We move palletised goods between production, floor storage and low racking, and we can no longer staff every shift with drivers.
We need a driverless counterbalanced stacker that works among people on foot.

1. It carries 2000 kg with the load centre 500 mm from the fork face, lifts it 3000 mm, and gets a full load to the top within 40 s.
2. Pallets are 1200 mm wide and 1000 mm deep, with openings 100 mm high. Some have closed bases, so nothing but the forks may reach under or beside them. Forks must interchange to ISO 2328 class 2A.
3. The forks tip at least 3° back for travel and 1.5° forward for setting down.
4. With the forks down it is at most 3300 mm long, 1250 mm wide and 2400 mm high, and it turns inside a 4 m circle.
5. Its own mass stays under 3500 kg, because of our floors.
6. On its routes it travels at 1.3 m/s or more empty and 0.9 m/s or more laden. It may approach pallets more slowly. Floors are level, dry concrete.
7. It works an 8-hour shift and charges without an attendant. The battery comes out from either side without a crane.
8. It finds its way without guide wires.
9. In both directions it detects a person standing or lying on the floor, and stops before touching them. People can stop it by hand from either side. If power fails, truck and load stay where they are.
10. We expect 150 a year, at a middle price.
11. The maker is a steel fabricator with a machine shop. Moulds and foundry patterns can't be paid off at this volume, and bores more than a metre deep can't be finished in house.

**Design reasoning**

**Balancing two tonnes in front of the wheels**

Nothing may stand beside the pallet, so the truck's own weight must hold the load. The load wheels go beside the mast, with their axle 155 mm behind the fork face. The load then acts at 655 mm: 2000 kg × 0.655 m = 1310 kg·m. I estimate the truck's centre of mass 740 mm behind the axle, which gives 3100 × 0.74 = 2290 kg·m, a ratio of 1.7.

Wheels behind the mast would make a narrower truck, but with the axle 200 mm further back the load has 1710 kg·m against 1670, and the truck tips. A body 350 mm longer would need less ballast and still meet the length limit, but its rear corners would sweep 4.3 m.

The worst case is a raised load at 2° forward. A load centred 600 mm above the forks moves (3655 − 930) × sin 2° = 95 mm forward. That makes 1500 kg·m, and the ratio falls to 1.5.

Ballast is nine steel plates, each 50 mm thick, about 1310 kg in all. Cast iron would need a pattern and about 9% more room. Five plates are low, and the battery stands on them.

**One wheel that drives, steers and brakes**

A single steered drive wheel at the rear turns ±90°, so the truck pivots about the middle of its load axle. Driving the load wheels would give better grip, but the 130 mm between post and outer cheek already holds a 120 mm tyre.

The motor gives 13 N·m × 28 × 0.92 = 335 N·m at the Ø250 wheel, or 2.7 kN. Rolling at 2% takes 1.0 kN laden, and 0.3 m/s² takes another 1.5 kN. The motor stands still on the drive plate while the gearbox turns below it, so no power cable flexes.

Turning the wheel on the spot, empty, takes about 0.5 × 15.8 kN × 0.032 m = 250 N·m. The steering servo gives 2.4 × 35 × 110/18 × 0.85 = 436 N·m. At the 1100 N·m peak the teeth press with 1.1/(0.165 × cos 20°) = 7.1 kN, and the gearhead's nose bearings are bought for 10 kN.

**A mast that folds under 2400 mm**

A single-stage mast would stand about 3.5 m high. Two nested frames of 120 × 45 mm rolled channel with 15 mm walls do the job. The inner frame rises 1500 mm, and two leaf chains double that at the carriage.

At full lift the carriage rollers are 410 mm apart. Each bears about 19.6 kN × 722/410/2 = 17.3 kN, or 18 kN with the carriage's own weight. On a Ø89.7 roller that is about 750 MPa of contact pressure. I expect S355 to roll out near 820, so this needs a wear test.

Two tongues on the crown stop the carriage before its upper rollers leave the rails. The price is that the carriage goes in and out only at the rails' foot.

**Lifting and tilting**

The doubled payload takes 39 kN. Carriage, inner frame and friction bring it to about 49 kN. Two 45 mm bores give 3181 mm² × 20 MPa × 0.95 = 60 kN at the relief valve. Taken as a pinned strut 1675 mm long, each 35 mm rod buckles at 53 kN against 24.5 kN; its bolted top end raises that to an estimated 3.7 times the load. The 3.5 kW pump at 65% efficiency lifts the inner frame at 46 mm/s, so the forks reach the top in 33 s.

The mast hangs from Ø50 trunnions on top of two 25 mm posts. A pivot at the foot would need the 75 mm gap between rail and post, which the lift cylinders fill. PTFE-lined spherical bearings take up the misalignment between the two weldments.

Load and mast tip forward with about 21 kN·m at worst. Two 55/30 cylinders push at the foot, 790 mm below the trunnions. Even on their smaller rod side they hold 3338 mm² × 12 MPa × 0.79 m = 31.6 kN·m. Tilting waits until the inner frame has risen 20 mm and the forks 40 mm, and forks tilted forward are lowered no further than that. At the bottom the blades lie 15 mm above the floor, and at 2° forward they would press on it: where their underside begins to rise to the tips, they drop 865 × sin 2° = 30 mm. A wait until the forks are 200 mm up would leave pallets on the floor to be set down with the mast upright. Tilted this low, the fork shanks pass 8 mm beside the load tyres.

**Making 150 a year**

Chassis, ties, cheeks and crown are laser-cut S355 plate, flat wherever possible, with MAG fillet welds. Skirt and guards are folded S235, and the tower is S235 tube and sheet. The rails are sawn from rolled section. Carriage bars are milled to the ISO 2328 profile.

The 1620 mm cylinder barrels are too deep to finish here, so they come honed and cut to length. Feet, glands, pistons and pins are turned. The covers are formed ABS sheet, 3.5 mm thick. That needs only a simple tool, and asks for 3° of draft and generous radii.

Motors, wheel gearbox, slewing bearing, power pack, forks, chains, tyres and battery are bought, and so are the electronics, apart from one output board.

**Seeing and stopping**

The navigation lidar stands on the sensor tower and looks over the lowered crown, which is 2020 mm high. With the mast raised, it loses the sector ahead of the forks.

Two corner scanners see about 100 mm above the floor at the drive end, which leads on normal routes. A contact strip runs round the bumper. Towards the forks, two scanners stand on the wheel boxes, above the wheels, at about 650 mm. A tall load hides the way ahead from them. Each fork tip has its own sensor. Stop buttons sit on both sides of the top cover.

Laden, the drive wheel carries only (2290 − 1310)/1.425 = 690 kg, and braking forks first unloads it further. I expect little more than 0.5 m/s², so that direction is held to 0.3 m/s, which stops in about 0.1 m.

**Leads, hoses and the battery**

Looms and hoses pass through two ways, 100 × 60 mm, under the ballast. The carriage's lead runs over a pulley on the inner frame to a spring tensioner. The height encoder's wire is tied to the carriage itself, so lowering can end before a chain goes slack.

The 98 kg battery slides on acetal runners through either side door onto a trolley, once its plug and four screws are out.

**Putting it together**

Ballast is the first heavy load lowered into the welded chassis. Load wheels, power panel, drive unit and pump follow. The complete mast is then hung on the posts, and the tilt cylinders are pinned to it. Battery, tray, tower, bumper and covers come last. For service, the drive unit lifts out on its plate once covers, tower and pump are off, and a strapped lift cylinder comes out sideways once the mast is off the truck, the oil pipe beside the cylinder is removed, and the inner frame is unbolted from the rod and slid up clear of it.

**Check against the brief**

- Load and lift: force and 3000 mm stroke met. Stability, 1.7 level and 1.5 at worst, is calculated and still to be tested on a tilting platform. The rails' wear under the rollers is to be tested too. The strength and fatigue life of mast, carriage and posts aren't shown yet and must be worked out before release, above all at the weld toes below the trunnions.
- Lifting time: 33 s by calculation, to be tested.
- Pallets and forks: met. The blades are 40 mm thick for 100 mm openings, and the carriage is class 2A. Only the forks reach past the fork face: the load tyres end 50 mm behind it, and still about 20 mm at 2° forward.
- Tilt: met with the forks 40 mm or more up, 4° back and 2° forward. The openings of a pallet on the floor reach at least 100 mm up, and the blades' tops are 55 mm up at their lowest. The forks therefore let go of it at 100 − 55 = 45 mm or higher, where they are free to tilt.
- Size: met, 2950 × 1160 × 2100 mm, turning in about 3.6 m.
- Mass: met, 3100 kg.
- Speed: 1.5 m/s empty and 1.0 m/s laden by calculation, to be tested. Empty, the motor must turn at 1.5/(π × 0.25) × 60 × 28 = 3210 rpm. Its rated 2400 rpm gives only 1.12 m/s, so its maker must confirm the higher speed, or the gearbox ratio must change. Forks first it creeps.
- Shift: to be tested. 9.6 kWh allows a mean draw of 1.2 kW over 8 hours. Floor contacts charge it unattended.
- Battery from either side: met as drawn, 200 × 532 mm through doorways of 247 × 537 mm. It clears the sill by only 1 mm, so the runners must be shimmed where welding leaves the sill higher.
- Finding its way: to be tested in the hall.
- People: drive end first, to be tested. Forks first, missed: the scanners look over a person lying down, and a tall load hides one standing ahead. Then only creep speed and the tip sensors protect people. Before release two safety scanners must be added low ahead of the load wheels, to look over lowered forks and under a raised pallet. The 50 mm between load tyre and fork face is too little for them, so the forks must stand about a scanner's depth, 70 mm, further ahead, and the worst stability ratio falls to 2290/(1500 + 2000 × 0.07) = 1.4. Still to be worked out are the scanners' brackets, their view past the fork shanks, and whether the rails bear carriage rollers pressed with 18 × 792/722 = 19.7 kN, or about 785 MPa. The model has neither these scanners nor the forks further ahead.
- Stopping by hand from either side: met, with a button on each side, 140 mm in from the bumper's edge and 1.18 m up.
- Power failure: a spring brake holds the wheel, and valves hold lift and tilt. How far the load sinks by leakage is to be tested.
- Price: not costed. The forming tools for the ABS parts are moulds too, so the costing must show that they pay off at 150 a year; if not, these parts must be redrawn as folded sheet.

The load tyres are among the tightest parts. Each carries about 2200 kg level and 2280 kg at the worst tilt. A tyre 100 mm wide is rated for 2300 kg at 4 km/h, and on the level a full load 45 mm off centre would use up that margin. The usual 100 mm off centre makes 2280 + 2000 × 100/990 = 2480 kg, so the tyres are 120 mm wide. At the same load per width they carry 2300 × 120/100 = 2760 kg, which also covers the 2530 kg that forks 70 mm further ahead would bring. They make the truck 40 mm wider. The drive wheel's brake is the only one, so its torque, or the wheel's grip where that is less, sets every stopping distance.

design.py (build123d, millimetres) builds the pieces and their assembly, and ends with product, the parts list, where each made piece names the folder of its shop programs. Its other words: bodies: what moves as one, the first standing still; joins: how the copies of a body hold; joints: a tree, each at 0 in the pose drawn; stops: copies that meet at the end of a range; loops: pins that close a linkage; couples: gears, screws, belts and cables; rolls: how it runs on the floor; cables: drawn only; order: each copy with the way it comes from, and how far; show: about six seconds of the product at work; along: threaded on before the wire is fixed; carries: the load of its use; yearly: how many are made in a year; spec: the ratings, loads, sizes and flows of such a product; drives: what moves each axis; tools: tool points with their payload. Part 1 of 5:

FILE: design.py
"""Driverless counterbalanced stacker, 2000 kg, 3000 lift.

x runs across the truck, y from the rear bumper to the fork tips, z up.
"""

import math
from functools import cache

from build123d import *


LENGTH, WIDTH, HEIGHT = 2950, 1160, 2100
X, Y, Z = Vector(1, 0, 0), Vector(0, 1, 0), Vector(0, 0, 1)
SIDES = (1, -1)

# Chassis
CLEAR, BODY, WALL = 60, 430, 10  # ground clearance, half width, side plates
INSIDE = BODY - WALL
SKIRT_Y = 22
SKIRT_FLAT = 233  # half the flat rear face
SKIRT_SWEEP = 25  # degrees, of the corner facets
SKIRT_R = 90
SKIRT_TOP = 290
SKIRT_END = 215
SKIRT_SCREW_X, SKIRT_SCREW_Z, COVER_SCREW_Z = 140, (98, 261), 353
BODY_END = 1085
SILL = 235  # top of the wheel arms
POST_T = 25
POST_TOP = 880
POST_FRONT = 1622
POST_NOSE = 1790  # 10 behind the fork hooks at full forward tilt
POST_PAD_T, POST_PAD_H = 20, 70
RAIL_T = 40
FLOOR_T, FLOOR_END = 20, 1460
FLOOR_TOP = CLEAR + FLOOR_T
BULKHEAD_Y, BULKHEAD_T, BULKHEAD_TOP = 560, 15, 1000
BAY_END = BULKHEAD_Y - BULKHEAD_T
TUNNEL_X, TUNNEL_W, TUNNEL_H = 300, 100, 60  # ways for hoses and looms under the ballast
DECK_Z, DECK_T = 375, 25
DECK_WINDOW = (358, 480, 74, 80)  # middle and size
RIB_X, RIB_T = 240, 12
FRONT_WALL_Y, FRONT_WALL_T = 1075, 6
SIDE_LEAD, SIDE_LEAD_HOLE = (368, 265), 24
LEDGE, LEDGE_Z, TRAY_T = 20, 945, 6
TRAY_SCREWS = [(side * (INSIDE - LEDGE / 2), y) for side in SIDES for y in (600, 900)]
LIFTING_BOSS = (406, 1029)
DOOR_Y = (568, 815)
DOOR_Z = (385, 922)
DOOR_T = 3
DOOR_GAP = 2
HINGE_X, HINGE_Y, HINGE_Z = BODY - DOOR_T / 2, DOOR_Y[1] - 6, (470, 840)
LATCH_Y = 692
LATCH_Z = 856
LATCH_OFFSET = 6
LATCH_SCREWS = (93, 70)
LATCH_FLANGE = 5
CAM_T, CAM_PLAY, CAM_WASHER = 3, 0.5, (5.3, 15, 1.2)
CAM_DEPTH = WALL + CAM_PLAY + CAM_T

# Bumper and corner scanners
BUMPER_HALF = 485
BUMPER_END = 910
BUMPER_R = 90
BUMPER_T = 12
BUMPER_Z = (38, 70)
BUMPER_PLATE_T = 10
BUMPER_RAIL_T = 3
BUMPER_CHAMBERS = ((40, 47), (63, 68))  # under and over the screws
BUMPER_LUGS = [(x, 22) for x in (-285, -95, 95, 285)]
BUMPER_REAR_SCREWS, BUMPER_SIDE_SCREWS = (-352, -176, 0, 176, 352), (130, 500, 870)
BUMPER_BOLT_X = BODY + RAIL_T / 2
BUMPER_BOLT_Y = (620, 860)
PAD_Y = 380
PAD_H = 25
BRACKET_BOLT_Y = 62
BRACKET_LEG, BRACKET_T = 60, 10
SCANNER, SCANNER_SCREWS = (428, 66), 36
SCANNER_LEAD, SCANNER_LEAD_Z = 130, 165
GUARD_T = 3
GUARD_Z = (128, 200)
HOOD_T = 5
GUARD_SCREW_AT = 64
GUARD_SCREW_Z = (146, 182)
GUARD_LEG = (172, 280)
GUARD_LEG_SCREW = (262, 155)

# Ballast and battery
BALLAST_T = 50
BALLAST_HALF = 395
LOW_PLATES = 5
TALL_PLATES = 4
RUNNER_T, RUNNER_H, RUNNER_W, RUNNER_LIP = 8, 15, 80, 32
RUNNER_HOLE, RUNNER_FLANGE = 18, 2
BATTERY_Z = DOOR_Z[0] + 1  # the battery slides on its runners through either door, onto a trolley
LOW_TOP = BATTERY_Z - RUNNER_T
TALL_TOP = 840
END_TOP = 680  # clears the leaning front wall with all plates 1.9 over size
TALL_Y = BULKHEAD_Y + LOW_PLATES * BALLAST_T
TIE_X, TIE_Z = 215, (320, 620)
TIE_ROD_L = 500
BATTERY = (710, 200, 470)
PLINTH_HALF, PLINTH_H, BATTERY_FOOT_T = 80, 24, 6
BATTERY_LEAD, BATTERY_LEAD_HOLE = (-240, 914), 56
BATTERY_Y = 685
BATTERY_SCREW_X = 375
BATTERY_SCREW_DY = 2 * BALLAST_T
BATTERY_SLOT = 22  # takes up the plates' tolerance
RUNNER_IN = PLINTH_HALF + 2  # from the battery's middle to a runner's lip

# Electrics
FLANGE_T, FLANGE_OUT, PANEL_T = 4, 9, 8
FAN, FAN_SCREWS, FAN_H, FAN_GUARD_T = (-335, 942), 71.5, 25, 1.5
BOARD = (230, 690)
BOARD_SIZE = (150, 100)
BOARD_T = 1.6
BOARD_SCREWS = (140, 90)
BOARD_STANDOFF = 10
PLUG_H = 7
BOARD_PLUGS = {"supply": (-66, 25), "safety": (-66, -3), "bus": (-66, -25), "valves": (-3, -41), "fan": (24, -41), "head": (48, -41), "console": (10, 41)}
# x, z and diameter of what runs through the tunnels
LANES = {"charge plus": (-262, 104, 11), "charge minus": (-278, 118, 11), "code reader": (-330, 90, 6), "left laser": (-315, 112, 6), "height": (-298, 88, 5),
         "right laser": (315, 112, 6), "carriage": (300, 112, 6), "lift": (333, 92, 16), "tilt back": (268, 90, 12), "tilt forward": (286, 90, 12)}

# Covers
COVER_WALL = 3.5  # as it comes off the forming tool
COVER_HALF = 419
COVER_LOW = 292
COVER_SEAM = 394  # between rear and top cover
COVER_DRAFT = 3
COVER_EDGE = 55  # radius of the shoulders
COVER_Y = SKIRT_Y + WALL - COVER_WALL
COVER_SPINE = [(COVER_Y, 200), (COVER_Y, 620, 1900), (170, 1135, 105), (500, 1154)]  # y, z, radius
COVER_FLANK = [(120, 200), (120, 680, 1900), (197, 1133, 105), (500, 1152)]
RECESS_FLOOR = [(46, 200), (46, 620, 1900), (186, 1126, 110), (500, 1146.5)]
RECESS_SLOPE = (RECESS_FLOOR[3][1] - RECESS_FLOOR[2][1]) / (RECESS_FLOOR[3][0] - RECESS_FLOOR[2][0])
RECESS_RIM, RECESS_COVE, RECESS_EDGE = [(236, 425, 110), (291, 800, 3000), (314, 1300)], 100, 15
TOP_Z = 1148
TOP_LIP = 1025
TOP_END = 982
TOP_FALL = 16  # degrees
TOP_BREAK, TOP_R = 660, 1400
BUFFER_X = 160
REAR_BUFFER_Y = 368
TOP_BUFFER_Y = 440
REAR_BUFFER_H = 25
TOP_SCREW_X = 300
STOP_BUTTON, COVER_WASHER = (345, 445), (6.4, 18, 1.6)
PANEL_NUT_H = 5
TOP_SCREW_Y = 955
TAB_T = 10
STOP_SLEEVE = (44, 50, 34)

# Tower
SHELF_Z, SHELF_T, SHELF_HALF = 1109.5, 10, 200
SHELF_RIB_X, SHELF_RIB_T = 110, 8
SHELF_WINDOW, SHELF_SLOT = (0, 443, 140, 66), (0, 1025, 180, 40)  # middle and size
SHELF_SCREWS = [(x, z) for x in (-160, 160) for z in (915, 975)]
TOP_BUFFER_H = TOP_Z - COVER_WALL - SHELF_Z
COLUMN_W = 200
COLUMN_D = 120
COLUMN_T = 3
COLUMN_Y = 396
COLUMN_TOP = 1570
CAP_T = 5
TOP_NOTCH = (COLUMN_W / 2 + 3, COLUMN_Y + COLUMN_D + 3, 8)  # half width, end, corner radius
NECK_Y = 398
NECK_HALF = (80, 70)
NECK_BACK = (497, 472)
NECK_T = 3
NECK_Z = COLUMN_TOP + CAP_T
HEAD_Y = 283
HEAD_HALF = 214
HEAD_Z = (1922, 2028)
HEAD_T = 3
HEAD_PLATE_T = 3
WING_ANGLE = 79.5  # degrees, from the face of the head
HEAD_POSTS = [(side * x, y) for side in SIDES for x, y in ((165, 325), (95, 462))]
HEAD_POST_H = HEAD_Z[1] - HEAD_Z[0] - 2 * HEAD_PLATE_T
SPEAKER_X = 71
LAMP_AT = 84
LIDAR_Y = 418
LIDAR_SCREWS = 76
SPEAKER_SCREWS = [(SPEAKER_X + side * 25, 312) for side in SIDES]
HEAD_MID = sum(HEAD_Z) / 2
HEAD_JOIN, HEAD_REAR = 118, (90, 492)
NECK_H = HEAD_Z[0] - NECK_Z
NECK_LEAN = math.degrees(math.atan2(NECK_BACK[0] - NECK_BACK[1], NECK_H))
CAMERA_AT = (312, 1860)
CAMERA_TILT = 30  # degrees, downward
CAMERA_W = 110
CAMERA_SCREWS = 50
SCREEN_Z = 1394
SCREEN_H = 362
SCREEN_HALF = (184, 173)
SCREEN_DEPTH = 92
SCREEN_LEAN = 3.5  # degrees
SCREEN_WALL = 3
DISPLAY_UP = 33
DISPLAY_WINDOW = (290, 205)
DISPLAY_SCREWS = (303, 150)
BUTTON_DOWN = 140
BUTTON_PITCH = 69
PENDANT, PENDANT_GRIP = (-136, 440), (56, 36)
GROMMET_HOLE = 20
SCREEN_LEAD_X = (-30, 30)
SCREEN_LEAD_Z = 1300
CAMERA_LEAD_Z = 1845
BOX_LEAD_Z = 40

# Drive and steering
STEER_Y, DRIVE_D, DRIVE_W = 330, 250, 90
AXLE = DRIVE_D / 2
DRIVE_Z = DECK_Z + DECK_T  # underside of the drive plate
DRIVE_PLATE_T = 25
MOTOR_PILOT = 100
MOTOR_SCREWS = 180
MOTOR_H = 270
MOTOR_Z = DRIVE_Z + DRIVE_PLATE_T
DRIVE_BOLTS = [(side * 262, dy) for side in SIDES for dy in (-115, 0, 115)]
DRIVE_EYES = [(side * 200, dy) for side in SIDES for dy in (-115, 115)]  # M10, for the eye bolts that lift the unit out
MODULE = 3
GEAR_TEETH = 110
PINION_TEETH = 18
BACKLASH = 0.2  # on each gear
GEAR_Z = 338
GEAR_T = 25
GEAR_LEAD = 1.5
PINION_T = 30
PINION_X = -MODULE * (GEAR_TEETH + PINION_TEETH) / 2
PINION_Z = GEAR_Z - 2
PINION_BORE = 22
KEY_W = 6
KEYWAY_TO = 13.8
GEARHEAD_PILOT, GEARHEAD_SCREWS, ZERO_SWITCH_X = 70, 70, 154
GEARHEAD_NOSE = MOTOR_Z - PINION_Z - PINION_T - 3  # its output bearings reach down to the pinion
NIP_GUARD_T, NIP_SCREWS = 2, [(PINION_X - 8, side * 58) for side in SIDES]
RING_BORE, RING_D, RING_H = 150, 290, 40
RING_INNER_PCD = 185
RING_OUTER_PCD = 262
RING_SCREWS = 8
RING_Z = GEAR_Z + GEAR_T
RING_PILOT = RING_Z + RING_H - DRIVE_Z  # depth of its seat in the drive plate
ZERO_SWITCH_Z = RING_Z + 6.5  # 1.5 over the head of the zero screw
LAY_X = 108
HELICAL_RATIO = 14 / 3
BEVEL_RATIO = 6
WHEEL_PCD = 100
INPUT_Z, INPUT_R = 272, LAY_X / (1 + HELICAL_RATIO)
COUPLING_Z = 318  # the motor shaft's end
BRAKE_H, BRAKE_PCD, ENCODER_SCREWS = 55, 145, 64
PUMP, PUMP_Z, PUMP_SCREWS = (285, 430), 745, (90, 50)

# Load wheels
AXLE_Y = 1755
WHEEL_D = 210
WHEEL_W = 120
HUB_D = 150
BAND_D = 170  # the tyre's steel base
AXLE_D = 45
AXLE_PCD = 68
AXLE_Z, CHEEK_X, CHEEK_T = WHEEL_D / 2, 560, 10
WHEEL_X = (BODY + CHEEK_X) / 2
WHEEL_BEARING, WHEEL_SEAT = (45, 85, 19), 21  # 6209
WHEEL_INNER = WHEEL_W / 2 - WHEEL_SEAT  # from the wheel's middle to a bearing
WHEEL_COLLAR = (CHEEK_X - BODY) / 2 - WHEEL_INNER - WHEEL_BEARING[2] - 0.3
FENDER_Y = 1632
FENDER_TOP = 225
BOX_Y = 1712  # set back to clear the carriage at full forward tilt
BOX_L = 180
BOX_H = 300
BOX_WALL = 3
BOX_LID_T = 5
FRONT_LASER = (490, 1735)

# Mast
LIFT = 3000
TILT_FORWARD, TILT_BACK = 2, 4  # degrees
STROKE = LIFT / 2
CHANNEL_W = 120
CHANNEL_H = 45
CHANNEL_T = 15
MAST_Y = 1750
MAST_REAR, MAST_FRONT = MAST_Y - CHANNEL_W / 2, MAST_Y + CHANNEL_W / 2
OUTER_X = 330
OUTER_Z = (55, 1985)
INNER_X = 280
INNER_Z = (60, 2020)
TIE_T = 25
FOOT_TIE_Z = 70
LOW_TIE_Z = 465
MID_TIE_Z = 1012
TOP_TIE_Z = 1692
TIE_EDGE = 1600
INNER_TIE_Z = (170, 420)
CROSS_PLATE_Y, CROSS_PLATE_T = 1565, 20
CROWN_T = 30
CROWN_Z = INNER_Z[1] - CROWN_T
CROWN_BAND_T = 6
CROWN_LOW = 1922
CROWN_ARCH = 1949
CROWN = [(244, 1510), (388, 1556), (388, 1785)]
PIVOT_Y = 1525
PIVOT_Z = 930
TRUNNION_D = 50
TRUNNION_CHEEK_Z = 800  # where the cheek's lower edge would meet the rail
TOE_Z, TOE_W, TOE_R = 670, 6, 150  # that edge runs out along the rail in a slim toe
BLOCK_X = 380
BLOCK_T = 55
BLOCK_L = 160
BLOCK_EYE = 62
PIVOT_BEARING = (TRUNNION_D, 75, 35, 28, 66)  # GE 50: bore, outside, inner and outer ring's width, sphere
PIVOT_SEAT = 35
PIVOT_MIDDLE = PIVOT_SEAT - PIVOT_BEARING[3] / 2
BLOCK_SCREWS, BLOCK_ROWS = 120, (BODY - POST_T / 2, BODY - POST_T - POST_PAD_T / 2)
DOWEL_D, DOWEL_L, BLOCK_DOWELS = 10, 40, 76  # they take the tilt cylinders' push
TRUNNION_SHIM = 2  # chosen to leave 0.5 a side
TRUNNION_COLLAR = BLOCK_X + PIVOT_MIDDLE - PIVOT_BEARING[2] / 2 - OUTER_X - TRUNNION_SHIM - 0.5
ROLLER_D = 89.7  # sold in steps and chosen to suit the channel
ROLLER_W = 29
ROLLER_CORE_W = ROLLER_W - 1
ROLLER_SHIM = 1  # chosen from 0.1 to 2, to leave 0.2 between the thrust pad and the channel's back
STUD_D, STUD_L = 35, 22
STUD_COLLAR = 3.5
THRUST_PAD_D, THRUST_PAD_T = 42, 2.3  # its head stands 1.3 proud of the roller
THRUST_PAD_SPIGOT = 5  # ends clear of the stud with the thinnest shim
STUD_SPIGOT = 25
# At full lift the upper rollers stand 20 under the ends of their rails. With 2000 kg a carriage roller bears 18 kN (750 MPa), a mast roller 14.5 kN (670 MPa).
MAST_ROLLER_Z, CARRIAGE_ROLLER_Z = (90, OUTER_Z[1] - STROKE - 20), (90, INNER_Z[1] - STROKE - 20)
CHAIN_X = 197
SHEAVE_Y = 1624
SHEAVE_Z = 1878
CHAIN_R = 64  # to the middle of the chain
CHAIN_D = 18  # depth of the chain
SHEAVE_W = 44
PULLEY_X = 125
TIE_CLAMP, CLAMP_SCREW, CLAMP_H = (165, 1586), 10, 10  # fixed end of the lead over the pulley
TENSIONER_H, TENSIONER_TRAVEL, GRIP_OUT, GRIP_Z = 90, (-20, 35), 18, (115, 140)  # its sprung end
TENSIONER_Y = SHEAVE_Y + CHAIN_R + GRIP_OUT
SHEAVE_BEARING, SHEAVE_COLLAR, LUG_T = (30, 72, 19), 3, 15  # 6306
SHEAVE_INNER = SHEAVE_W / 2 - SHEAVE_BEARING[2]
SHEAVE_SPAN = SHEAVE_W / 2 + SHEAVE_COLLAR + 0.3  # from the chain to a lug
CYLINDER_X, CYLINDER_Y = 363, 1715
BARREL_D = 55
BORE_D = 45
ROD_D = 35  # at full lift it buckles at 3.7 times its rated load
ROD_GROUND = ROD_D - 0.08  # f7 once it is chromed, for the ISO 3547 bush
CYLINDER_HEAD_D = 64
STRAP_W, STRAP_T, STRAP_SCREWS = 20, 3, 120
STRAP_PLAY = 2.5  # lets the cylinder follow the crown as the mast bows
STRAP_Z = TOP_TIE_Z + TIE_T / 2
WELD_BEVEL = 4
FOOT_Z = FOOT_TIE_Z + TIE_T
FOOT_H = 75
FOOT_SPIGOT = 15
PORT_Z, PORT_FACE, PORT_SINK = 45, 28, 4
BARREL_TOP = 1790
BARREL_L = BARREL_TOP - FOOT_Z - FOOT_H
HEAD_SOCKET = 20
GLAND_Z = 1850
GLAND_THREAD = 50
GLAND_L = 35
GLAND_H = 16
WIPER_D, WIPER_H = ROD_D + 8, 5
ROD_BUSH_D, ROD_BUSH_L = ROD_D + 4, 30
ROD_BUSH_TIGHT = 0.06  # ISO 3547: the bush is so much larger than its H7 seat
ROD_BUSH_Z = GLAND_H - WIPER_H - ROD_BUSH_L
PISTON_Z = FOOT_Z + FOOT_H + FOOT_SPIGOT
PISTON_L = GLAND_Z - GLAND_L - STROKE - PISTON_Z
ROD_L = CROWN_Z - PISTON_Z - PISTON_L
SEAL_Z, SEAL_W, SEAL_D = 24, 6, BORE_D - 8
GUIDE_Z, GUIDE_W, GUIDE_D = (8, 88), 9.7, BORE_D - 5
PISTON_GROOVES = sorted([(SEAL_Z, SEAL_W + 0.5, SEAL_D), *((z, GUIDE_W + 0.2, GUIDE_D) for z in GUIDE_Z)])
PISTON_STUD = 26
PIPE_D = 12
PIPE_X = 398
PIPE_Y = 1552
PIPE_Z = 1057
PIPE_DOWN_Y = 1768
PIPE_END_Z = 300
PIPE_R = 48
PIPE_CORNER = 70  # cut short, to leave the trunnion block's screws free
PIPE_CLAMP_Z = 420
PIPE_WALL = 2.5
TEE_X = 245
SADDLE_X = 150
FITTING_SCREW_Y = 1583
TILT_SENSOR = (-140, 1570)
ENCODER_Y, ENCODER_H, ENCODER_BACK = 1768, 110, 65
WIRE_Y, WIRE_EYE_Z = 1805, 450
PIPE_UP = PIPE_Z - MID_TIE_Z - TIE_T
TILT_X = 200
TILT_Z = 140
TILT_Y = 1150
TILT_PIN = 20
TILT_EYE = 30
LUG_REACH = 60
TILT_L = CROSS_PLATE_Y - LUG_REACH - TILT_Y
TILT_SPAN = TILT_EYE / 2 + 1
WASHER_T = 4
PIN_THREAD = 20
SHEAVE_GROOVE = 30
LEAD_IN = 0.5

# Carriage and forks: ISO 2328 class 2A, 407 over the bars, lips 16 x 13 with a 20 degree flank
FORK_L = 1040
FORK_W = 122
FORK_T = 40
FORK_X = 366  # the shanks pass 8 beside the load tyres when tilted forward
FORK_Z = 15
FORK_H = 535
FORK_Y = LENGTH - FORK_L
FORK_BACK = [(-FORK_T, FORK_H), (-FORK_T, 0, 30), (480, 0, 800), (FORK_L, 26)]
TIP_SENSOR = (-10, 10, FORK_L - 25, FORK_L - 2, 28.5, 36.5)
FORK_LEAD_Z = 300
BAR_T = 40
BAR_H = 90
BARS_OVER = 407
LIP_W = 16
LIP_H = 13
LIP_ANGLE = 20
LIP_ROOT = 3
BAR_Y, BAR_LOW = FORK_Y - FORK_T - BAR_T, FORK_Z + 76
BAR_TOP, UPPER_BAR_L, LOWER_BAR_L = BAR_LOW + BARS_OVER, 990, 850
HOOK_W = 100
HOOK_H = 47
HOOK_PLAY = 1
LOCK_Y, LOCK_HOLE = 10, 8.8
LOCK_PITCH = 50
CARRIAGE_X, CARRIAGE_T = 210, 20
TOP_STOP_W, TOP_STOP_Y, TOP_STOP_R = 30, MAST_REAR + 26, 4  # tongues on the crown that keep the carriage in its rails
TOP_STOP_GAP = 10  # over the cheeks' shoulders at full lift
ANCHOR_Z, ANCHOR_LUG_T = 130, 20
ANCHOR_STUD = 155
PALLET_SENSOR_X, PALLET_SENSOR_Z = 45, 80  # faces the middle block of a pallet on the floor and the deck of one on the forks
PALLET_SCREW_Z = (125, 155)
REST_T = 10
REST_W = 30
REST_TOP = 937
REST_R = 90
REST_BAR_Z = 643
REST_SLATS = (-410, -260, -110, 110, 260, 410)
REST_SCREW_Z = (435, 467)
REST_HALF = UPPER_BAR_L / 2

# ---------------------------------------------------------------- sketches and features that many pieces share
PITCH = {3: 0.5, 4: 0.7, 5: 0.8, 6: 1, 8: 1.25, 10: 1.5, 12: 1.75, 14: 1.5, 16: 2, 20: 2.5}
CLEARANCE = {3: 3.4, 4: 4.5, 5: 5.5, 6: 6.6, 8: 9, 10: 11, 12: 13.5, 16: 17.5, 20: 22}


def sin(degrees):
    return math.sin(math.radians(degrees))


def cos(degrees):
    return math.cos(math.radians(degrees))


def tan(degrees):
    return math.tan(math.radians(degrees))


def rounded_path(points, closed=False):
    """Lines through points (x, y) or (x, y, corner radius)."""
    spots, corners = [Vector(*p[:2]) for p in points], []
    for k, p in enumerate(points):
        here = spots[k]
        if len(p) < 3 or not p[2]:
            corners.append((here, None, here))
            continue
        back, on = (spots[k - 1] - here).normalized(), (spots[(k + 1) % len(spots)] - here).normalized()
        half = back.get_angle(on) / 2
        corners.append((here + back * (p[2] / tan(half)), here + (back + on).normalized() * (p[2] / sin(half) - p[2]), here + on * (p[2] / tan(half))))
    edges = []
    for k, (start, middle, end) in enumerate(corners):
        if middle is not None:
            edges.append(Edge.make_three_point_arc(start, middle, end))
        following = corners[(k + 1) % len(corners)][0]
        if (closed or k < len(corners) - 1) and (following - end).length > 1e-6:
            edges.append(Edge.make_line(end, following))
    return Wire(edges)


def outline(points, plane=Plane.XY):
    """A sketch on the plane through points (x, y) or (x, y, corner radius)."""
    area = sum(a[0] * b[1] - b[0] * a[1] for a, b in zip(points, [*points[1:], points[0]]))
    return plane * Face(rounded_path(points if area > 0 else points[::-1], closed=True))


def rectangle(x0, x1, y0, y1, r=0, plane=Plane.XY):
    return outline([(x0, y0, r), (x1, y0, r), (x1, y1, r), (x0, y1, r)], plane)


def symmetric(right):
    """The points of a right half, followed by their mirror images."""
    return [*right, *[(-p[0], *p[1:]) for p in right[::-1]]]


def across(right):
    """A path from left to right, from its right half."""
    return [*[(-p[0], *p[1:]) for p in right[::-1]], *right]


def beside(points, t):
    """The path that runs t to the left of the points."""
    spots, other = [Vector(*p[:2]) for p in points], []
    ways = [(b - a).normalized() for a, b in zip(spots, spots[1:])]
    for p, here, a, b in zip(points, spots, [ways[0], *ways], [*ways, ways[-1]]):
        q = here + Z.cross(a + b) * (t / (1 + a.dot(b)))
        other.append((q.X, q.Y, p[2] - math.copysign(1, a.cross(b).Z) * t) if len(p) > 2 and p[2] else (q.X, q.Y))
    return other


def strip(points, t, plane=Plane.XY):
    """The section of a bent sheet: one face runs through the points, the metal lies t to its left."""
    return outline([*points, *beside(points, t)[::-1]], plane)


def lathe_section(points):
    """A sketch of (radius, z) points, to revolve about Z."""
    return outline(points, Plane.XZ)


def aim(at, way, x_way=None):
    """The place of a piece whose Z axis points that way."""
    return Plane(origin=tuple(at), z_dir=tuple(way), x_dir=None if x_way is None else tuple(x_way)).location


def side_plane(x):
    """Lengthwise and upright: a sketch's x and y are the truck's y and z."""
    return Plane(origin=(x, 0, 0), x_dir=(0, 1, 0), z_dir=(1, 0, 0))


def cross_plane(y):
    """Crosswise and upright, facing the rear: a sketch's x and y are the truck's x and z."""
    return Plane(origin=(0, y, 0), x_dir=(1, 0, 0), z_dir=(0, -1, 0))


def both_sides(x, t):
    """The places of a right and a left lengthwise plate, t thick, with their inner faces at x."""
    return [side_plane(x).location, side_plane(-x - t).location]


def on_circle(diameter, count, start=0):
    return [(diameter / 2 * cos(start + 360 * k / count), diameter / 2 * sin(start + 360 * k / count)) for k in range(count)]


def grid(dx, dy, x=0, y=0):
    return [(x + a * dx / 2, y + b * dy / 2) for a in SIDES for b in SIDES]


def block(x0, x1, y0, y1, z0, z1, r=0, mode=Mode.ADD):
    extrude(rectangle(x0, x1, y0, y1, r, Plane.XY.offset(z0)), z1 - z0, mode=mode)


def boss(at, way, d, length, mode=Mode.ADD):
    add(Solid.make_cylinder(d / 2, length, Plane(origin=tuple(at), z_dir=tuple(way))), mode=mode)


def bore(spots, way, d, depth):
    add([Solid.make_cylinder(d / 2, depth, Plane(origin=tuple(at), z_dir=tuple(way))) for at in spots], mode=Mode.SUBTRACT)


def holes(spots, d, t=60):
    """Holes through a plate that lies on XY."""
    bore([(x, y, -1) for x, y in spots], Z, d, t + 2)


def tapped(spots, way, size, depth):
    """Blind threads, with the tap drill's run-out and point."""
    core, deep = round(size - PITCH[size], 1) / 2, depth + 3 * PITCH[size]
    section = lathe_section([(0, 0), (size / 2, 0), (size / 2, depth), (core, depth), (core, deep), (0, deep + 0.6 * core)])
    add([aim(at, way) * Solid.revolve(section, 360, Axis.Z) for at in spots], mode=Mode.SUBTRACT)


def blind(spots, way, d, depth):
    """Drilled holes, with the drill's point."""
    section = lathe_section([(0, 0), (d / 2, 0), (d / 2, depth), (0, depth + 0.3 * d)])
    add([aim(at, way) * Solid.revolve(section, 360, Axis.Z) for at in spots], mode=Mode.SUBTRACT)


def opening(x, y, w, h, grow=0):
    """The limits and corner radius of a cable window."""
    return x - w / 2 - grow, x + w / 2 + grow, y - h / 2 - grow, y + h / 2 + grow, 15 + grow


def window(x0, x1, y0, y1, r=0, t=60):
    """An opening through a plate that lies on XY."""
    block(x0, x1, y0, y1, -1, t + 1, r, Mode.SUBTRACT)


def turned(points):
    """A round piece from its (radius, z) section."""
    with BuildPart() as piece:
        revolve(lathe_section(points), Axis.Z)
    return piece.part


def ring(inside, outside, length, lead=0.0):
    r, big = inside / 2, outside / 2
    if not lead:
        return turned([(r, 0), (big, 0), (big, length), (r, length)])
    return turned([(r + lead, 0), (big - lead, 0), (big, lead), (big, length - lead), (big - lead, length), (r + lead, length), (r, length - lead), (r, lead)])


def bore_with_lead(d, length, lead=LEAD_IN, both=True):
    """The room of a seat, with a lead-in at the top or at both ends."""
    low = [(d / 2 + lead, 0), (d / 2, lead)] if both else [(d / 2, 0)]
    return turned([(0, 0), *low, (d / 2, length - lead), (d / 2 + lead, length), (0, length)])


def mirrored(piece, plane=Plane.YZ):
    with BuildPart() as other:
        add(piece)
        mirror(about=plane, mode=Mode.REPLACE)
    return other.part


def creases(piece):
    """The edges at which two faces meet at an angle."""
    normals = {}
    for face in piece.faces():
        for edge in face.edges():
            normals.setdefault(edge, []).append(face.normal_at(edge @ 0.5))
    return [edge for edge, found in normals.items() if found[0].get_angle(found[-1]) > 5]


def gear_outline(teeth):
    """Involute teeth, 20 degrees; the first stands on +X."""
    pitch = MODULE * teeth / 2
    base, tip, root = pitch * cos(20), pitch + MODULE, pitch - 1.25 * MODULE
    involute = lambda r: math.degrees(math.sqrt(max((r / base) ** 2 - 1, 0)) - math.acos(min(base / r, 1)))
    half = lambda r: 90 / teeth - math.degrees(BACKLASH / 2 / pitch) + involute(pitch) - involute(r)
    start, edges = max(base, root), []
    for k in range(teeth):
        at = lambda r, side, tooth=k: Vector(r * cos(360 * tooth / teeth + side * half(r)), r * sin(360 * tooth / teeth + side * half(r)))
        for side in (-1, 1):
            edges.append(Edge.make_spline([at(start + (tip - start) * f, side) for f in (0, 0.15, 0.4, 0.7, 1)]))
            if start > root:
                edges.append(Edge.make_line(at(root, side), at(start, side)))
        edges += [Edge.make_line(at(tip, -1), at(tip, 1)), Edge.make_line(at(root, 1), at(root, -1, k + 1))]
    face = Face(Wire(edges))
    return face if face.normal_at().Z > 0 else -face


# ---------------------------------------------------------------- bought boxes on flanges
CONTACTOR = "contactor 48 V 250 A with mirror contact, coil 24 V"
# name: (what is bought, case x y z, grams, screw size, screws, carrier, place on the carrier)
UNITS = {
    "Traction controller": ("AC motor controller 48 V 250 A, CAN, with precharge and safe torque off", (165, 230, 75), 3200, 6, 4, "panel", (55, 600)),
    "Pump controller": ("AC motor controller 48 V 250 A, CAN, with precharge and safe torque off", (165, 230, 75), 3200, 6, 4, "panel", (-130, 600)),
    "Steering drive": ("servo drive 48 V 60 A, CAN, with precharge and safe torque off", (110, 160, 55), 900, 6, 4, "panel", (-310, 570)),
    "Main contactor": (CONTACTOR, (70, 70, 70), 700, 6, 2, "panel", (-60, 815)),
    "Second contactor": (CONTACTOR, (70, 70, 70), 700, 6, 2, "panel", (45, 815)),
    "Key relay": ("relay 48 V 10 A, coil 24 V", (40, 40, 40), 80, 6, 2, "panel", (120, 825)),
    "Main fuse": ("fuse holder with fuses 250 A, 100 A, 60 A and 10 A and a minus busbar", (150, 50, 40), 450, 6, 2, "panel", (-235, 815)),
    "Navigation computer": ("fanless industrial computer 24 V 40 W", (230, 140, 55), 2200, 5, 4, "tray", (-240, 680)),
    "Safety controller": ("safety controller 24 V 12 W, two channels, with speed monitor and two-pole outputs clamped at 50 V", (200, 115, 50), 900, 5, 2, "tray", (0, 680)),
    "Converter": ("isolated DC/DC converter 48 V to 24 V 300 W, with enable input and fused outputs", (160, 80, 45), 900, 5, 2, "tray", (-260, 860)),
    "Network switch": ("Ethernet switch 24 V 8 W, 12 ports with supply, 90 W", (140, 70, 35), 450, 5, 2, "tray", (-40, 860)),
    "Radio": ("Wi-Fi client 24 V 5 W", (90, 70, 30), 250, 5, 2, "tray", (130, 860)),
    "Code reader": ("floor code reader 24 V 6 W", (70, 70, 60), 250, 5, 2, "floor", (0, 1330)),
    "Charging contacts": ("charging collector 48 V 100 A, two poles, with blocking diode", (200, 80, 22), 900, 6, 4, "underfloor", (0, 1180)),
    "Pallet camera": ("3D camera 24 V 8 W", (36, 110, 50), 400, 5, 2, "bar", (0, 0)),
    "Carriage junction": ("junction box 24 V, six M8 sockets", (36, 60, 30), 150, 5, 2, "bar", (0, 135)),
    "Tilt sensor": ("inclinometer 24 V 1 W, CAN, 0.05 degrees", (44, 62, 32), 200, 6, 2, "tie", (0, 0)),
}
PANEL_SCREWS = grid(540, 410, -115, 660)
CARRIERS = {
    "panel": cross_plane(BAY_END - PANEL_T).location,
    "tray": Pos(0, 0, LEDGE_Z + LEDGE + TRAY_T),
    "floor": Pos(0, 0, FLOOR_TOP),
    "underfloor": Pos(0, 0, CLEAR) * Rot(0, 180, 0),
    "bar": Pos(0, BAR_Y + BAR_T / 2, BAR_LOW + BAR_H) * Rot(0, 0, -90),
    "tie": Pos(*TILT_SENSOR, LOW_TIE_Z + TIE_T) * Rot(0, 0, 90),
}


def unit_holes(name, placed=True):
    _, (w, d, _), _, _, count, _, at = UNITS[name]
    x, y = at if placed else (0, 0)
    return grid(w - 24, d + 2 * FLANGE_OUT, x, y) if count == 4 else [(x, y + side * (d / 2 + FLANGE_OUT)) for side in SIDES]


def unit_place(name):
    return CARRIERS[UNITS[name][5]] * Pos(*UNITS[name][6])


def units_on(carrier):
    return [name for name, unit in UNITS.items() if unit[5] == carrier]


def make_unit(name):
    (w, d, h), size = UNITS[name][1], UNITS[name][3]
    with BuildPart() as unit:
        block(-w / 2, w / 2, -d / 2 - 2 * FLANGE_OUT, d / 2 + 2 * FLANGE_OUT, 0, FLANGE_T, 4)
        block(-w / 2, w / 2, -d / 2, d / 2, FLANGE_T, h - 6, 4)
        holes(unit_holes(name, placed=False), CLEARANCE[size])
        if w > 150 and h > 40:  # cooling ribs
            for k in range(-3, 4):
                block(k * w / 8 - 2, k * w / 8 + 2, -d / 2 + 4, d / 2 - 24, h - 6, h)
        block(-w / 2 + 6, w / 2 - 6, d / 2 - 18, d / 2 - 4, h - 6, h, 2)  # terminals and sockets
    return unit.part


# ---------------------------------------------------------------- chassis
SKIRT_PATH = across([(SKIRT_FLAT, SKIRT_Y, 25), (BODY, SKIRT_Y + (BODY - SKIRT_FLAT) * tan(SKIRT_SWEEP), SKIRT_R), (BODY, SKIRT_END)])


def on_facet(along, out=0, z=0, side=1):
    """A point on the skirt's corner facet, and the facet's outward direction."""
    way = Vector(side * sin(SKIRT_SWEEP), -cos(SKIRT_SWEEP), 0)
    return Vector(side * (SKIRT_FLAT + along * cos(SKIRT_SWEEP)), SKIRT_Y + along * sin(SKIRT_SWEEP), z) + way * out, way


def make_skirt():
    with BuildPart() as skirt:
        extrude(strip(SKIRT_PATH, WALL, Plane.XY.offset(CLEAR)), SKIRT_TOP - CLEAR)
        extrude(outline(symmetric([(82, CLEAR - 1), (55, 105, 10)]), cross_plane(SKIRT_Y + WALL + 1)), WALL + 2, mode=Mode.SUBTRACT)
        bore([(side * SKIRT_SCREW_X, SKIRT_Y, z) for side in SIDES for z in SKIRT_SCREW_Z], Y, CLEARANCE[8], WALL)
        for side in SIDES:
            inward = -on_facet(0, side=side)[1]
            bore([on_facet(GUARD_SCREW_AT, 0, z, side)[0] for z in GUARD_SCREW_Z], inward, 8, WALL)
            bore([on_facet(SCANNER_LEAD, 0, SCANNER_LEAD_Z, side)[0]], inward, GROMMET_HOLE, WALL)  # scanner lead
    return skirt.part


def make_side_plate():
    with BuildPart() as plate:
        extrude(outline([(SKIRT_END, CLEAR), (BODY_END, CLEAR), (BODY_END, 430, 2000), (1020, 860, 2000), (992, 1064, 5), (960, 1064, 5), (957, 1035, 5),
                         (700, 1097, 1500), (312, 1122, 95), (283, 600, 3000), (283, SKIRT_TOP, 60), (SKIRT_END, SKIRT_TOP)]), WALL)
        window(*DOOR_Y, *DOOR_Z, 8)
        holes([LIFTING_BOSS], 25.4)
        holes([GUARD_LEG_SCREW], 8)
    return plate.part


def make_post_plate():
    with BuildPart() as plate:
        extrude(outline([(BODY_END, CLEAR), (POST_NOSE, CLEAR, 20), (POST_NOSE, SILL, 20), (POST_FRONT, SILL, 12), (POST_FRONT, POST_TOP), (1440, POST_TOP),
                         (1412, 810, 80), (1422, SILL, 60), (BODY_END, SILL)]), POST_T)
        holes([(AXLE_Y, AXLE_Z)], AXLE_D + 0.3)
        tapped([(PIVOT_Y + side * BLOCK_SCREWS / 2, POST_TOP, POST_T / 2) for side in SIDES], -Y, 12, 26)
        blind([(PIVOT_Y + side * BLOCK_DOWELS / 2, POST_TOP, POST_T / 2) for side in SIDES], -Y, DOWEL_D, DOWEL_L / 2)
    return plate.part


def make_post_pad():
    """Widens the post's top for the trunnion block's inner screws."""
    with BuildPart() as pad:
        block(PIVOT_Y - BLOCK_L / 2, PIVOT_Y + BLOCK_L / 2, POST_TOP - POST_PAD_H, POST_TOP, 0, POST_PAD_T)
        tapped([(PIVOT_Y + side * BLOCK_SCREWS / 2, POST_TOP, POST_PAD_T / 2) for side in SIDES], -Y, 12, 26)
    return pad.part


def make_side_rail():
    with BuildPart() as rail:
        extrude(outline([(328, CLEAR), (FENDER_Y, CLEAR), (FENDER_Y, 168), (1014, 192, 3000), (657, 213, 2000), (302, 265, 20)]), RAIL_T)
        tapped([(y, CLEAR, RAIL_T / 2) for y in (PAD_Y, *BUMPER_BOLT_Y)], Y, 8, 20)
    return rail.part


def make_floor():
    with BuildPart() as floor:
        extrude(outline(symmetric([(INSIDE, BULKHEAD_Y), (INSIDE, BODY_END), (BODY - POST_T, BODY_END), (BODY - POST_T, FLOOR_END)])), FLOOR_T)
        holes([UNITS["Code reader"][6]], 44)
        holes([UNITS["Charging contacts"][6]], 40)
        holes(unit_holes("Code reader"), 5)
        holes(unit_holes("Charging contacts"), 6)
    return floor.part


def tunnels(t):
    for side in SIDES:
        window(side * TUNNEL_X - TUNNEL_W / 2, side * TUNNEL_X + TUNNEL_W / 2, FLOOR_TOP - 45, FLOOR_TOP + TUNNEL_H, 20, t)


def make_bulkhead():
    with BuildPart() as wall:
        block(-INSIDE, INSIDE, CLEAR, BULKHEAD_TOP, 0, BULKHEAD_T)
        tunnels(BULKHEAD_T)
        holes([(side * TIE_X, TIE_Z[0]) for side in SIDES], CLEARANCE[20])
        holes([FAN], 60)
        holes([BATTERY_LEAD], BATTERY_LEAD_HOLE)
        holes(grid(FAN_SCREWS, FAN_SCREWS, *FAN), 4)
        holes(PANEL_SCREWS, 8)
        holes(SHELF_SCREWS, 12)
        holes(grid(*PUMP_SCREWS, PUMP[0], PUMP_Z), CLEARANCE[10])
    return wall.part


def top_surface(y, under=0):
    """A point on the falling part of the top cover, or that far under it, and the upward direction there."""
    up = Vector(0, sin(TOP_FALL), cos(TOP_FALL))
    return Vector(0, y, TOP_Z - (y - TOP_BREAK) * tan(TOP_FALL)) - up * under, up


def make_front_wall():
    corner, end = top_surface(992, COVER_WALL)[0], top_surface(938, COVER_WALL)[0]
    with BuildPart() as wall:
        extrude(strip([(FRONT_WALL_Y, FLOOR_TOP), (FRONT_WALL_Y, 400, 13), (corner.Y, corner.Z, 13), (end.Y, end.Z)], FRONT_WALL_T, side_plane(-INSIDE)), 2 * INSIDE)
        lean = Vector(0, corner.Y - FRONT_WALL_Y, corner.Z - 400).normalized()
        face = Plane(origin=(0, FRONT_WALL_Y, 400), x_dir=(1, 0, 0), z_dir=X.cross(lean)).offset(-1)
        for side in SIDES:
            extrude(rectangle(side * 395 - 45, side * 395 + 45, 600, 760, 8, face), 90, mode=Mode.SUBTRACT)  # room for the top cover's lips
            extrude(rectangle(side * TUNNEL_X - TUNNEL_W / 2, side * TUNNEL_X + TUNNEL_W / 2, FLOOR_TOP - 45, FLOOR_TOP + TUNNEL_H, 20, cross_plane(FRONT_WALL_Y + 1)),
                    10, mode=Mode.SUBTRACT)
            for k in range(5):  # air outlet
                extrude(rectangle(side * 130 - 90, side * 130 + 90, 440 + 22 * k, 450 + 22 * k, 4, face), 10, mode=Mode.SUBTRACT)
        at, up = top_surface(TOP_SCREW_Y, COVER_WALL)
        bore([at + X * side * TOP_SCREW_X for side in SIDES], -up, 6, FRONT_WALL_T)
    return wall.part


def make_mast_bulkhead():
    with BuildPart() as wall:
        half = BODY - POST_T
        extrude(outline(symmetric([(318, 594, 45), (318, FLOOR_TOP), (half, FLOOR_TOP), (half, 776, 30)])), FLOOR_T)
        holes([(side * SIDE_LEAD[0], SIDE_LEAD[1]) for side in SIDES], SIDE_LEAD_HOLE)
    return wall.part


def make_drive_deck():
    with BuildPart() as deck:
        extrude(outline(symmetric([(INSIDE, BAY_END), (INSIDE, 400), (380, 400, 10), (380, 185, 40), (235, 185, 10), (235, 505, 40)])), DECK_T)
        holes([(x, STEER_Y + dy) for x, dy in DRIVE_BOLTS], 16)
        for side in SIDES:
            window(*opening(side * DECK_WINDOW[0], *DECK_WINDOW[1:]))
    return deck.part


def make_deck_rib():
    with BuildPart() as rib:
        extrude(outline([(BAY_END, DECK_Z), (BAY_END, 150), (BAY_END - 60, 150, 20), (195, DECK_Z - 30, 10), (195, DECK_Z)]), RIB_T)
    return rib.part


def make_ledge():
    with BuildPart() as ledge:
        block(-LEDGE / 2, LEDGE / 2, -180, 180, 0, LEDGE)
        holes([(0, side * (TRAY_SCREWS[1][1] - TRAY_SCREWS[0][1]) / 2) for side in SIDES], 6)
    return ledge.part


def make_lifting_boss():
    return turned([(0, -WALL), (11.5, -WALL), (12.5, 1 - WALL), (12.5, 0), (21, 0), (21, 20), (29, 20), (30, 21), (30, 31), (27, 34), (0, 34)])


def make_fender():
    with BuildPart() as fender:
        extrude(strip([(BOX_Y + BOX_L / 2, FENDER_TOP), (FENDER_Y, FENDER_TOP, 30), (FENDER_Y, CLEAR)], WALL), CHEEK_X - BODY)
    return fender.part


def make_wheel_cheek():
    with BuildPart() as cheek:
        extrude(outline([(FENDER_Y + 6, CLEAR, 10), (1700, 32, 60), (1800, 32, 60), (1868, AXLE_Z, 70), (1790, FENDER_TOP - 3, 40), (FENDER_Y + 6, FENDER_TOP - 3, 30)]),
                CHEEK_T)
        holes([(AXLE_Y, AXLE_Z)], AXLE_D + 0.3)
        holes([(AXLE_Y + x, AXLE_Z + y) for x, y in on_circle(AXLE_PCD, 4, 45)], 6)
    return cheek.part


def make_wheel_box():
    half = (CHEEK_X - BODY) / 2
    with BuildPart() as box:
        block(-half, half, -BOX_L / 2, BOX_L / 2, 0, BOX_H, 2 * BOX_WALL)
        window(BOX_WALL - half, half - BOX_WALL, BOX_WALL - BOX_L / 2, BOX_L / 2 - BOX_WALL, BOX_WALL, BOX_H)
        bore([(-half, 0, BOX_LEAD_Z)], X, GROMMET_HOLE, BOX_WALL)  # lead of the front laser
    return box.part


def make_box_lid():
    half, (x, y) = (CHEEK_X - BODY) / 2, FRONT_LASER
    with BuildPart() as lid:
        block(-half, half, -BOX_L / 2, BOX_L / 2, 0, BOX_LID_T, 6)
        holes([(x - WHEEL_X, y - BOX_Y)], 20)
        holes([(x - WHEEL_X, y - BOX_Y + side * 38) for side in SIDES], 5)
    return lid.part


def make_front_laser():
    with BuildPart() as laser:
        block(-28, 28, -46, 46, 0, FLANGE_T, 5)
        block(-26, 26, -28, 28, FLANGE_T, 82, 5)
        boss((0, 0, 82), Z, 64, 6)
        add(turned([(0, 88), (22, 88), (18, 138), (16, 141), (0, 141)]))
        holes([(0, side * 38) for side in SIDES], CLEARANCE[5], FLANGE_T)
    return laser.part


# ---------------------------------------------------------------- doors
def make_door():
    with BuildPart() as door:
        block(DOOR_Y[0] + DOOR_GAP, DOOR_Y[1] - DOOR_GAP, DOOR_Z[0] + DOOR_GAP, DOOR_Z[1] - DOOR_GAP, 0, DOOR_T, 6)
        window(LATCH_Y - 41, LATCH_Y + 41, LATCH_Z - 47, LATCH_Z + 47, 5)
        holes(grid(*LATCH_SCREWS, LATCH_Y, LATCH_Z), CLEARANCE[4])
        for z in HINGE_Z:
            window(HINGE_Y - 8, DOOR_Y[1], z - 32, z + 32)
    return door.part


def make_door_stop():
    with BuildPart() as stop:
        block(-5, 5, 0, 12, -30, 30)
    return stop.part


def make_hinge_pin():
    with BuildPart() as half:
        boss((0, 0, -30), Z, 10, 30)
        boss((0, 0, 0), Z, 6, 22)
        block(-1.5, 1.5, 0, DOOR_Y[1] - HINGE_Y, -30, -1)
    return half.part


def make_hinge_knuckle():
    with BuildPart() as half:
        boss((0, 0, 0), Z, 10, 30)
        block(-1.5, 1.5, -8, 0, 1, 30)
        bore([(0, 0, 0)], Z, 6.1, 24)
    return half.part

def make_latch_case():
    with BuildPart() as case:
        block(-51, 51, -56, 56, 0, LATCH_FLANGE, 6)
        block(-40.7, 40.7, -46.7, 46.7, -9.5, 0, 5)
        block(-39, 39, -45, 45, -7.5, LATCH_FLANGE, 4, Mode.SUBTRACT)
        bore([(0, LATCH_OFFSET, -10)], Z, 12.1, 3)
        holes(grid(*LATCH_SCREWS), 4, LATCH_FLANGE)
    return case.part


def make_latch_handle():
    with BuildPart() as handle:
        block(-27, 27, -27, 27, -7.4, 3, 5)
        boss((0, 0, CAM_T - CAM_DEPTH), Z, 12, 4)
        block(-4, 4, -4, 4, 0.1 - CAM_DEPTH, CAM_T - CAM_DEPTH)
        bore([(0, 0, -CAM_DEPTH)], Z, 5, 9)
        bore([(0, 0, 2)], Z, 14, 1)
    return handle.part


def make_latch_cam():
    with BuildPart() as cam:
        extrude(outline([(-12, -12, 8), (12, -12, 8), (10, 75, 6), (-10, 75, 6)]), CAM_T)
        window(-4.1, 4.1, -4.1, 4.1)
    return cam.part


def make_cam_washer():
    return ring(*CAM_WASHER)


# ---------------------------------------------------------------- bumper and corner scanners
BUMPER_PATH = across([(BUMPER_HALF, 0, BUMPER_R), (BUMPER_HALF, BUMPER_END)])
BUMPER_SCREW_Z = CLEAR - BUMPER_PLATE_T / 2
BUMPER_SCREWS = [*((Vector(x, 0, BUMPER_SCREW_Z), -Y) for x in BUMPER_REAR_SCREWS),
                 *((Vector(side * BUMPER_HALF, y, BUMPER_SCREW_Z), X * side) for side in SIDES for y in BUMPER_SIDE_SCREWS)]


def make_bumper_plate():
    with BuildPart() as plate:
        extrude(outline([*beside(BUMPER_PATH, BUMPER_T), *across([(SKIRT_FLAT, 80, 40), (400, 160, 60), (400, BUMPER_END)])[::-1]]), BUMPER_PLATE_T)
        holes([(side * BUMPER_BOLT_X, y) for side in SIDES for y in (PAD_Y, *BUMPER_BOLT_Y)], CLEARANCE[8])
        holes([(side * SKIRT_SCREW_X, BRACKET_BOLT_Y) for side in SIDES], CLEARANCE[8])
        holes(BUMPER_LUGS, 5)
        for at, out in BUMPER_SCREWS:
            tapped([at - out * BUMPER_T - Z * (CLEAR - BUMPER_PLATE_T)], -out, 5, 14)
    return plate.part


def make_bumper_strip():
    """Two contact chambers on a rail; the screws lie between them, their heads 6 behind the face."""
    low, high = BUMPER_Z
    with BuildPart() as edge:
        extrude(strip(BUMPER_PATH, BUMPER_T, Plane.XY.offset(low)), high - low)
        for bottom, top in BUMPER_CHAMBERS:
            extrude(strip(beside(BUMPER_PATH, 2), BUMPER_T - BUMPER_RAIL_T - 2, Plane.XY.offset(bottom)), top - bottom, mode=Mode.SUBTRACT)
        for x, y in BUMPER_LUGS:
            block(x - 10, x + 10, BUMPER_T, y + 8, low, CLEAR - BUMPER_PLATE_T)
        holes(BUMPER_LUGS, CLEARANCE[5])
        for at, out in BUMPER_SCREWS:
            bore([at], -out, CLEARANCE[5], BUMPER_T)
            bore([at], -out, 11, BUMPER_T - BUMPER_RAIL_T)
    return edge.part


def make_bumper_bracket():
    with BuildPart() as bracket:
        extrude(strip([(0, BRACKET_LEG), (0, 0), (BRACKET_LEG, 0)], BRACKET_T, side_plane(-20)), 40)
        bore([(0, 0, SKIRT_SCREW_Z[0] - CLEAR)], Y, 8, BRACKET_T)
        bore([(0, BRACKET_BOLT_Y - SKIRT_Y - WALL, 0)], Z, 8, BRACKET_T)
    return bracket.part


def make_tip_pad():
    """Takes the floor if the truck leans over a rear corner."""
    return turned([(4.5, 0), (21, 0), (22, 1), (22, PAD_H - 3), (19, PAD_H), (7.5, PAD_H), (7.5, PAD_H - 10), (4.5, PAD_H - 10)])


GUARD_CORNERS = [(*tuple(on_facet(100, 52)[0])[:2], 8), (408, 2, 8), (470, 45, 8), (470, 80, 8), (BODY + GUARD_T, 150, 8), (BODY + GUARD_T, GUARD_LEG[1])]


def make_right_guard():
    """Above the scan window; only its leg comes lower, flat on the truck's side, where the side rail ends the view anyway."""
    with BuildPart() as guard:
        tab = [tuple(on_facet(44, GUARD_T)[0])[:2], (*tuple(on_facet(100, GUARD_T)[0])[:2], 5)]
        extrude(strip([*tab, *GUARD_CORNERS], GUARD_T, Plane.XY.offset(GUARD_Z[0])), GUARD_Z[1] - GUARD_Z[0])
        block(BODY, BODY + GUARD_T, *GUARD_LEG, BUMPER_Z[1] + 2, GUARD_Z[0])
        bore([(BODY, *GUARD_LEG_SCREW)], X, CLEARANCE[8], GUARD_T)
        bore([on_facet(GUARD_SCREW_AT, 0, z)[0] for z in GUARD_SCREW_Z], on_facet(0)[1], CLEARANCE[8], GUARD_T)
    return guard.part


def make_left_guard():
    return mirrored(make_right_guard())


def make_scanner_hood():
    with BuildPart() as hood:
        facet, corner, _ = beside(SKIRT_PATH[-3:], -1)
        extrude(outline([tuple(on_facet(100, 1)[0])[:2], *GUARD_CORNERS[:-2], GUARD_CORNERS[-2][:2], (corner[0], GUARD_CORNERS[-2][1]), corner]), HOOD_T)
        holes(grid(SCANNER_SCREWS, SCANNER_SCREWS, *SCANNER), CLEARANCE[5])
    return hood.part


def make_scanner():
    """Hangs head down under its hood."""
    with BuildPart() as scanner:
        revolve(lathe_section([(0, 0), (35, 0), (35, -72), (30, -74), (25, -120), (27, -120), (27, -126), (0, -126)]), Axis.Z)
        bore([(x, y, 0) for x, y in grid(SCANNER_SCREWS, SCANNER_SCREWS)], -Z, 5, 10)
    return scanner.part


# ---------------------------------------------------------------- ballast, battery and electrics
def ballast(top, tie_hole):
    with BuildPart() as plate:
        block(-BALLAST_HALF, BALLAST_HALF, FLOOR_TOP, top, 0, BALLAST_T, 10)
        tunnels(BALLAST_T)
        holes([(side * TIE_X, z) for side in SIDES for z in TIE_Z if z < top], tie_hole)
        tapped([(side * BATTERY_SCREW_X, top, BALLAST_T / 2) for side in SIDES], -Y, 12, 24)  # for eye bolts and the battery
    return plate.part


def make_low_ballast():
    return ballast(LOW_TOP, CLEARANCE[20])


def make_tall_ballast():
    return ballast(TALL_TOP, CLEARANCE[20])


def make_end_ballast():
    return ballast(END_TOP, 20)  # M20


def make_battery_runner():
    """Bears the battery's plinth and guides it by its lip; y = 0 is the lip's face."""
    with BuildPart() as runner:
        extrude(outline([(-RUNNER_LIP, 0), (RUNNER_W - RUNNER_LIP, 0), (RUNNER_W - RUNNER_LIP, RUNNER_T), (0, RUNNER_T), (0, RUNNER_H), (-RUNNER_LIP, RUNNER_H)],
                        side_plane(-BALLAST_HALF)), 2 * BALLAST_HALF)
        holes([(side * BATTERY_SCREW_X, RUNNER_IN - y) for side in SIDES for y in (BATTERY_SCREW_DY, BATTERY_SCREW_DY / 2)], RUNNER_HOLE)
    return runner.part


def make_runner_sleeve():
    """Takes the screw's preload off the plastic."""
    inside, r, top = CLEARANCE[12] / 2, RUNNER_HOLE / 2 - 0.1, RUNNER_H + RUNNER_FLANGE
    return turned([(inside, 0), (r, 0), (r, RUNNER_H), (r + 4, RUNNER_H), (r + 4, top), (inside, top)])
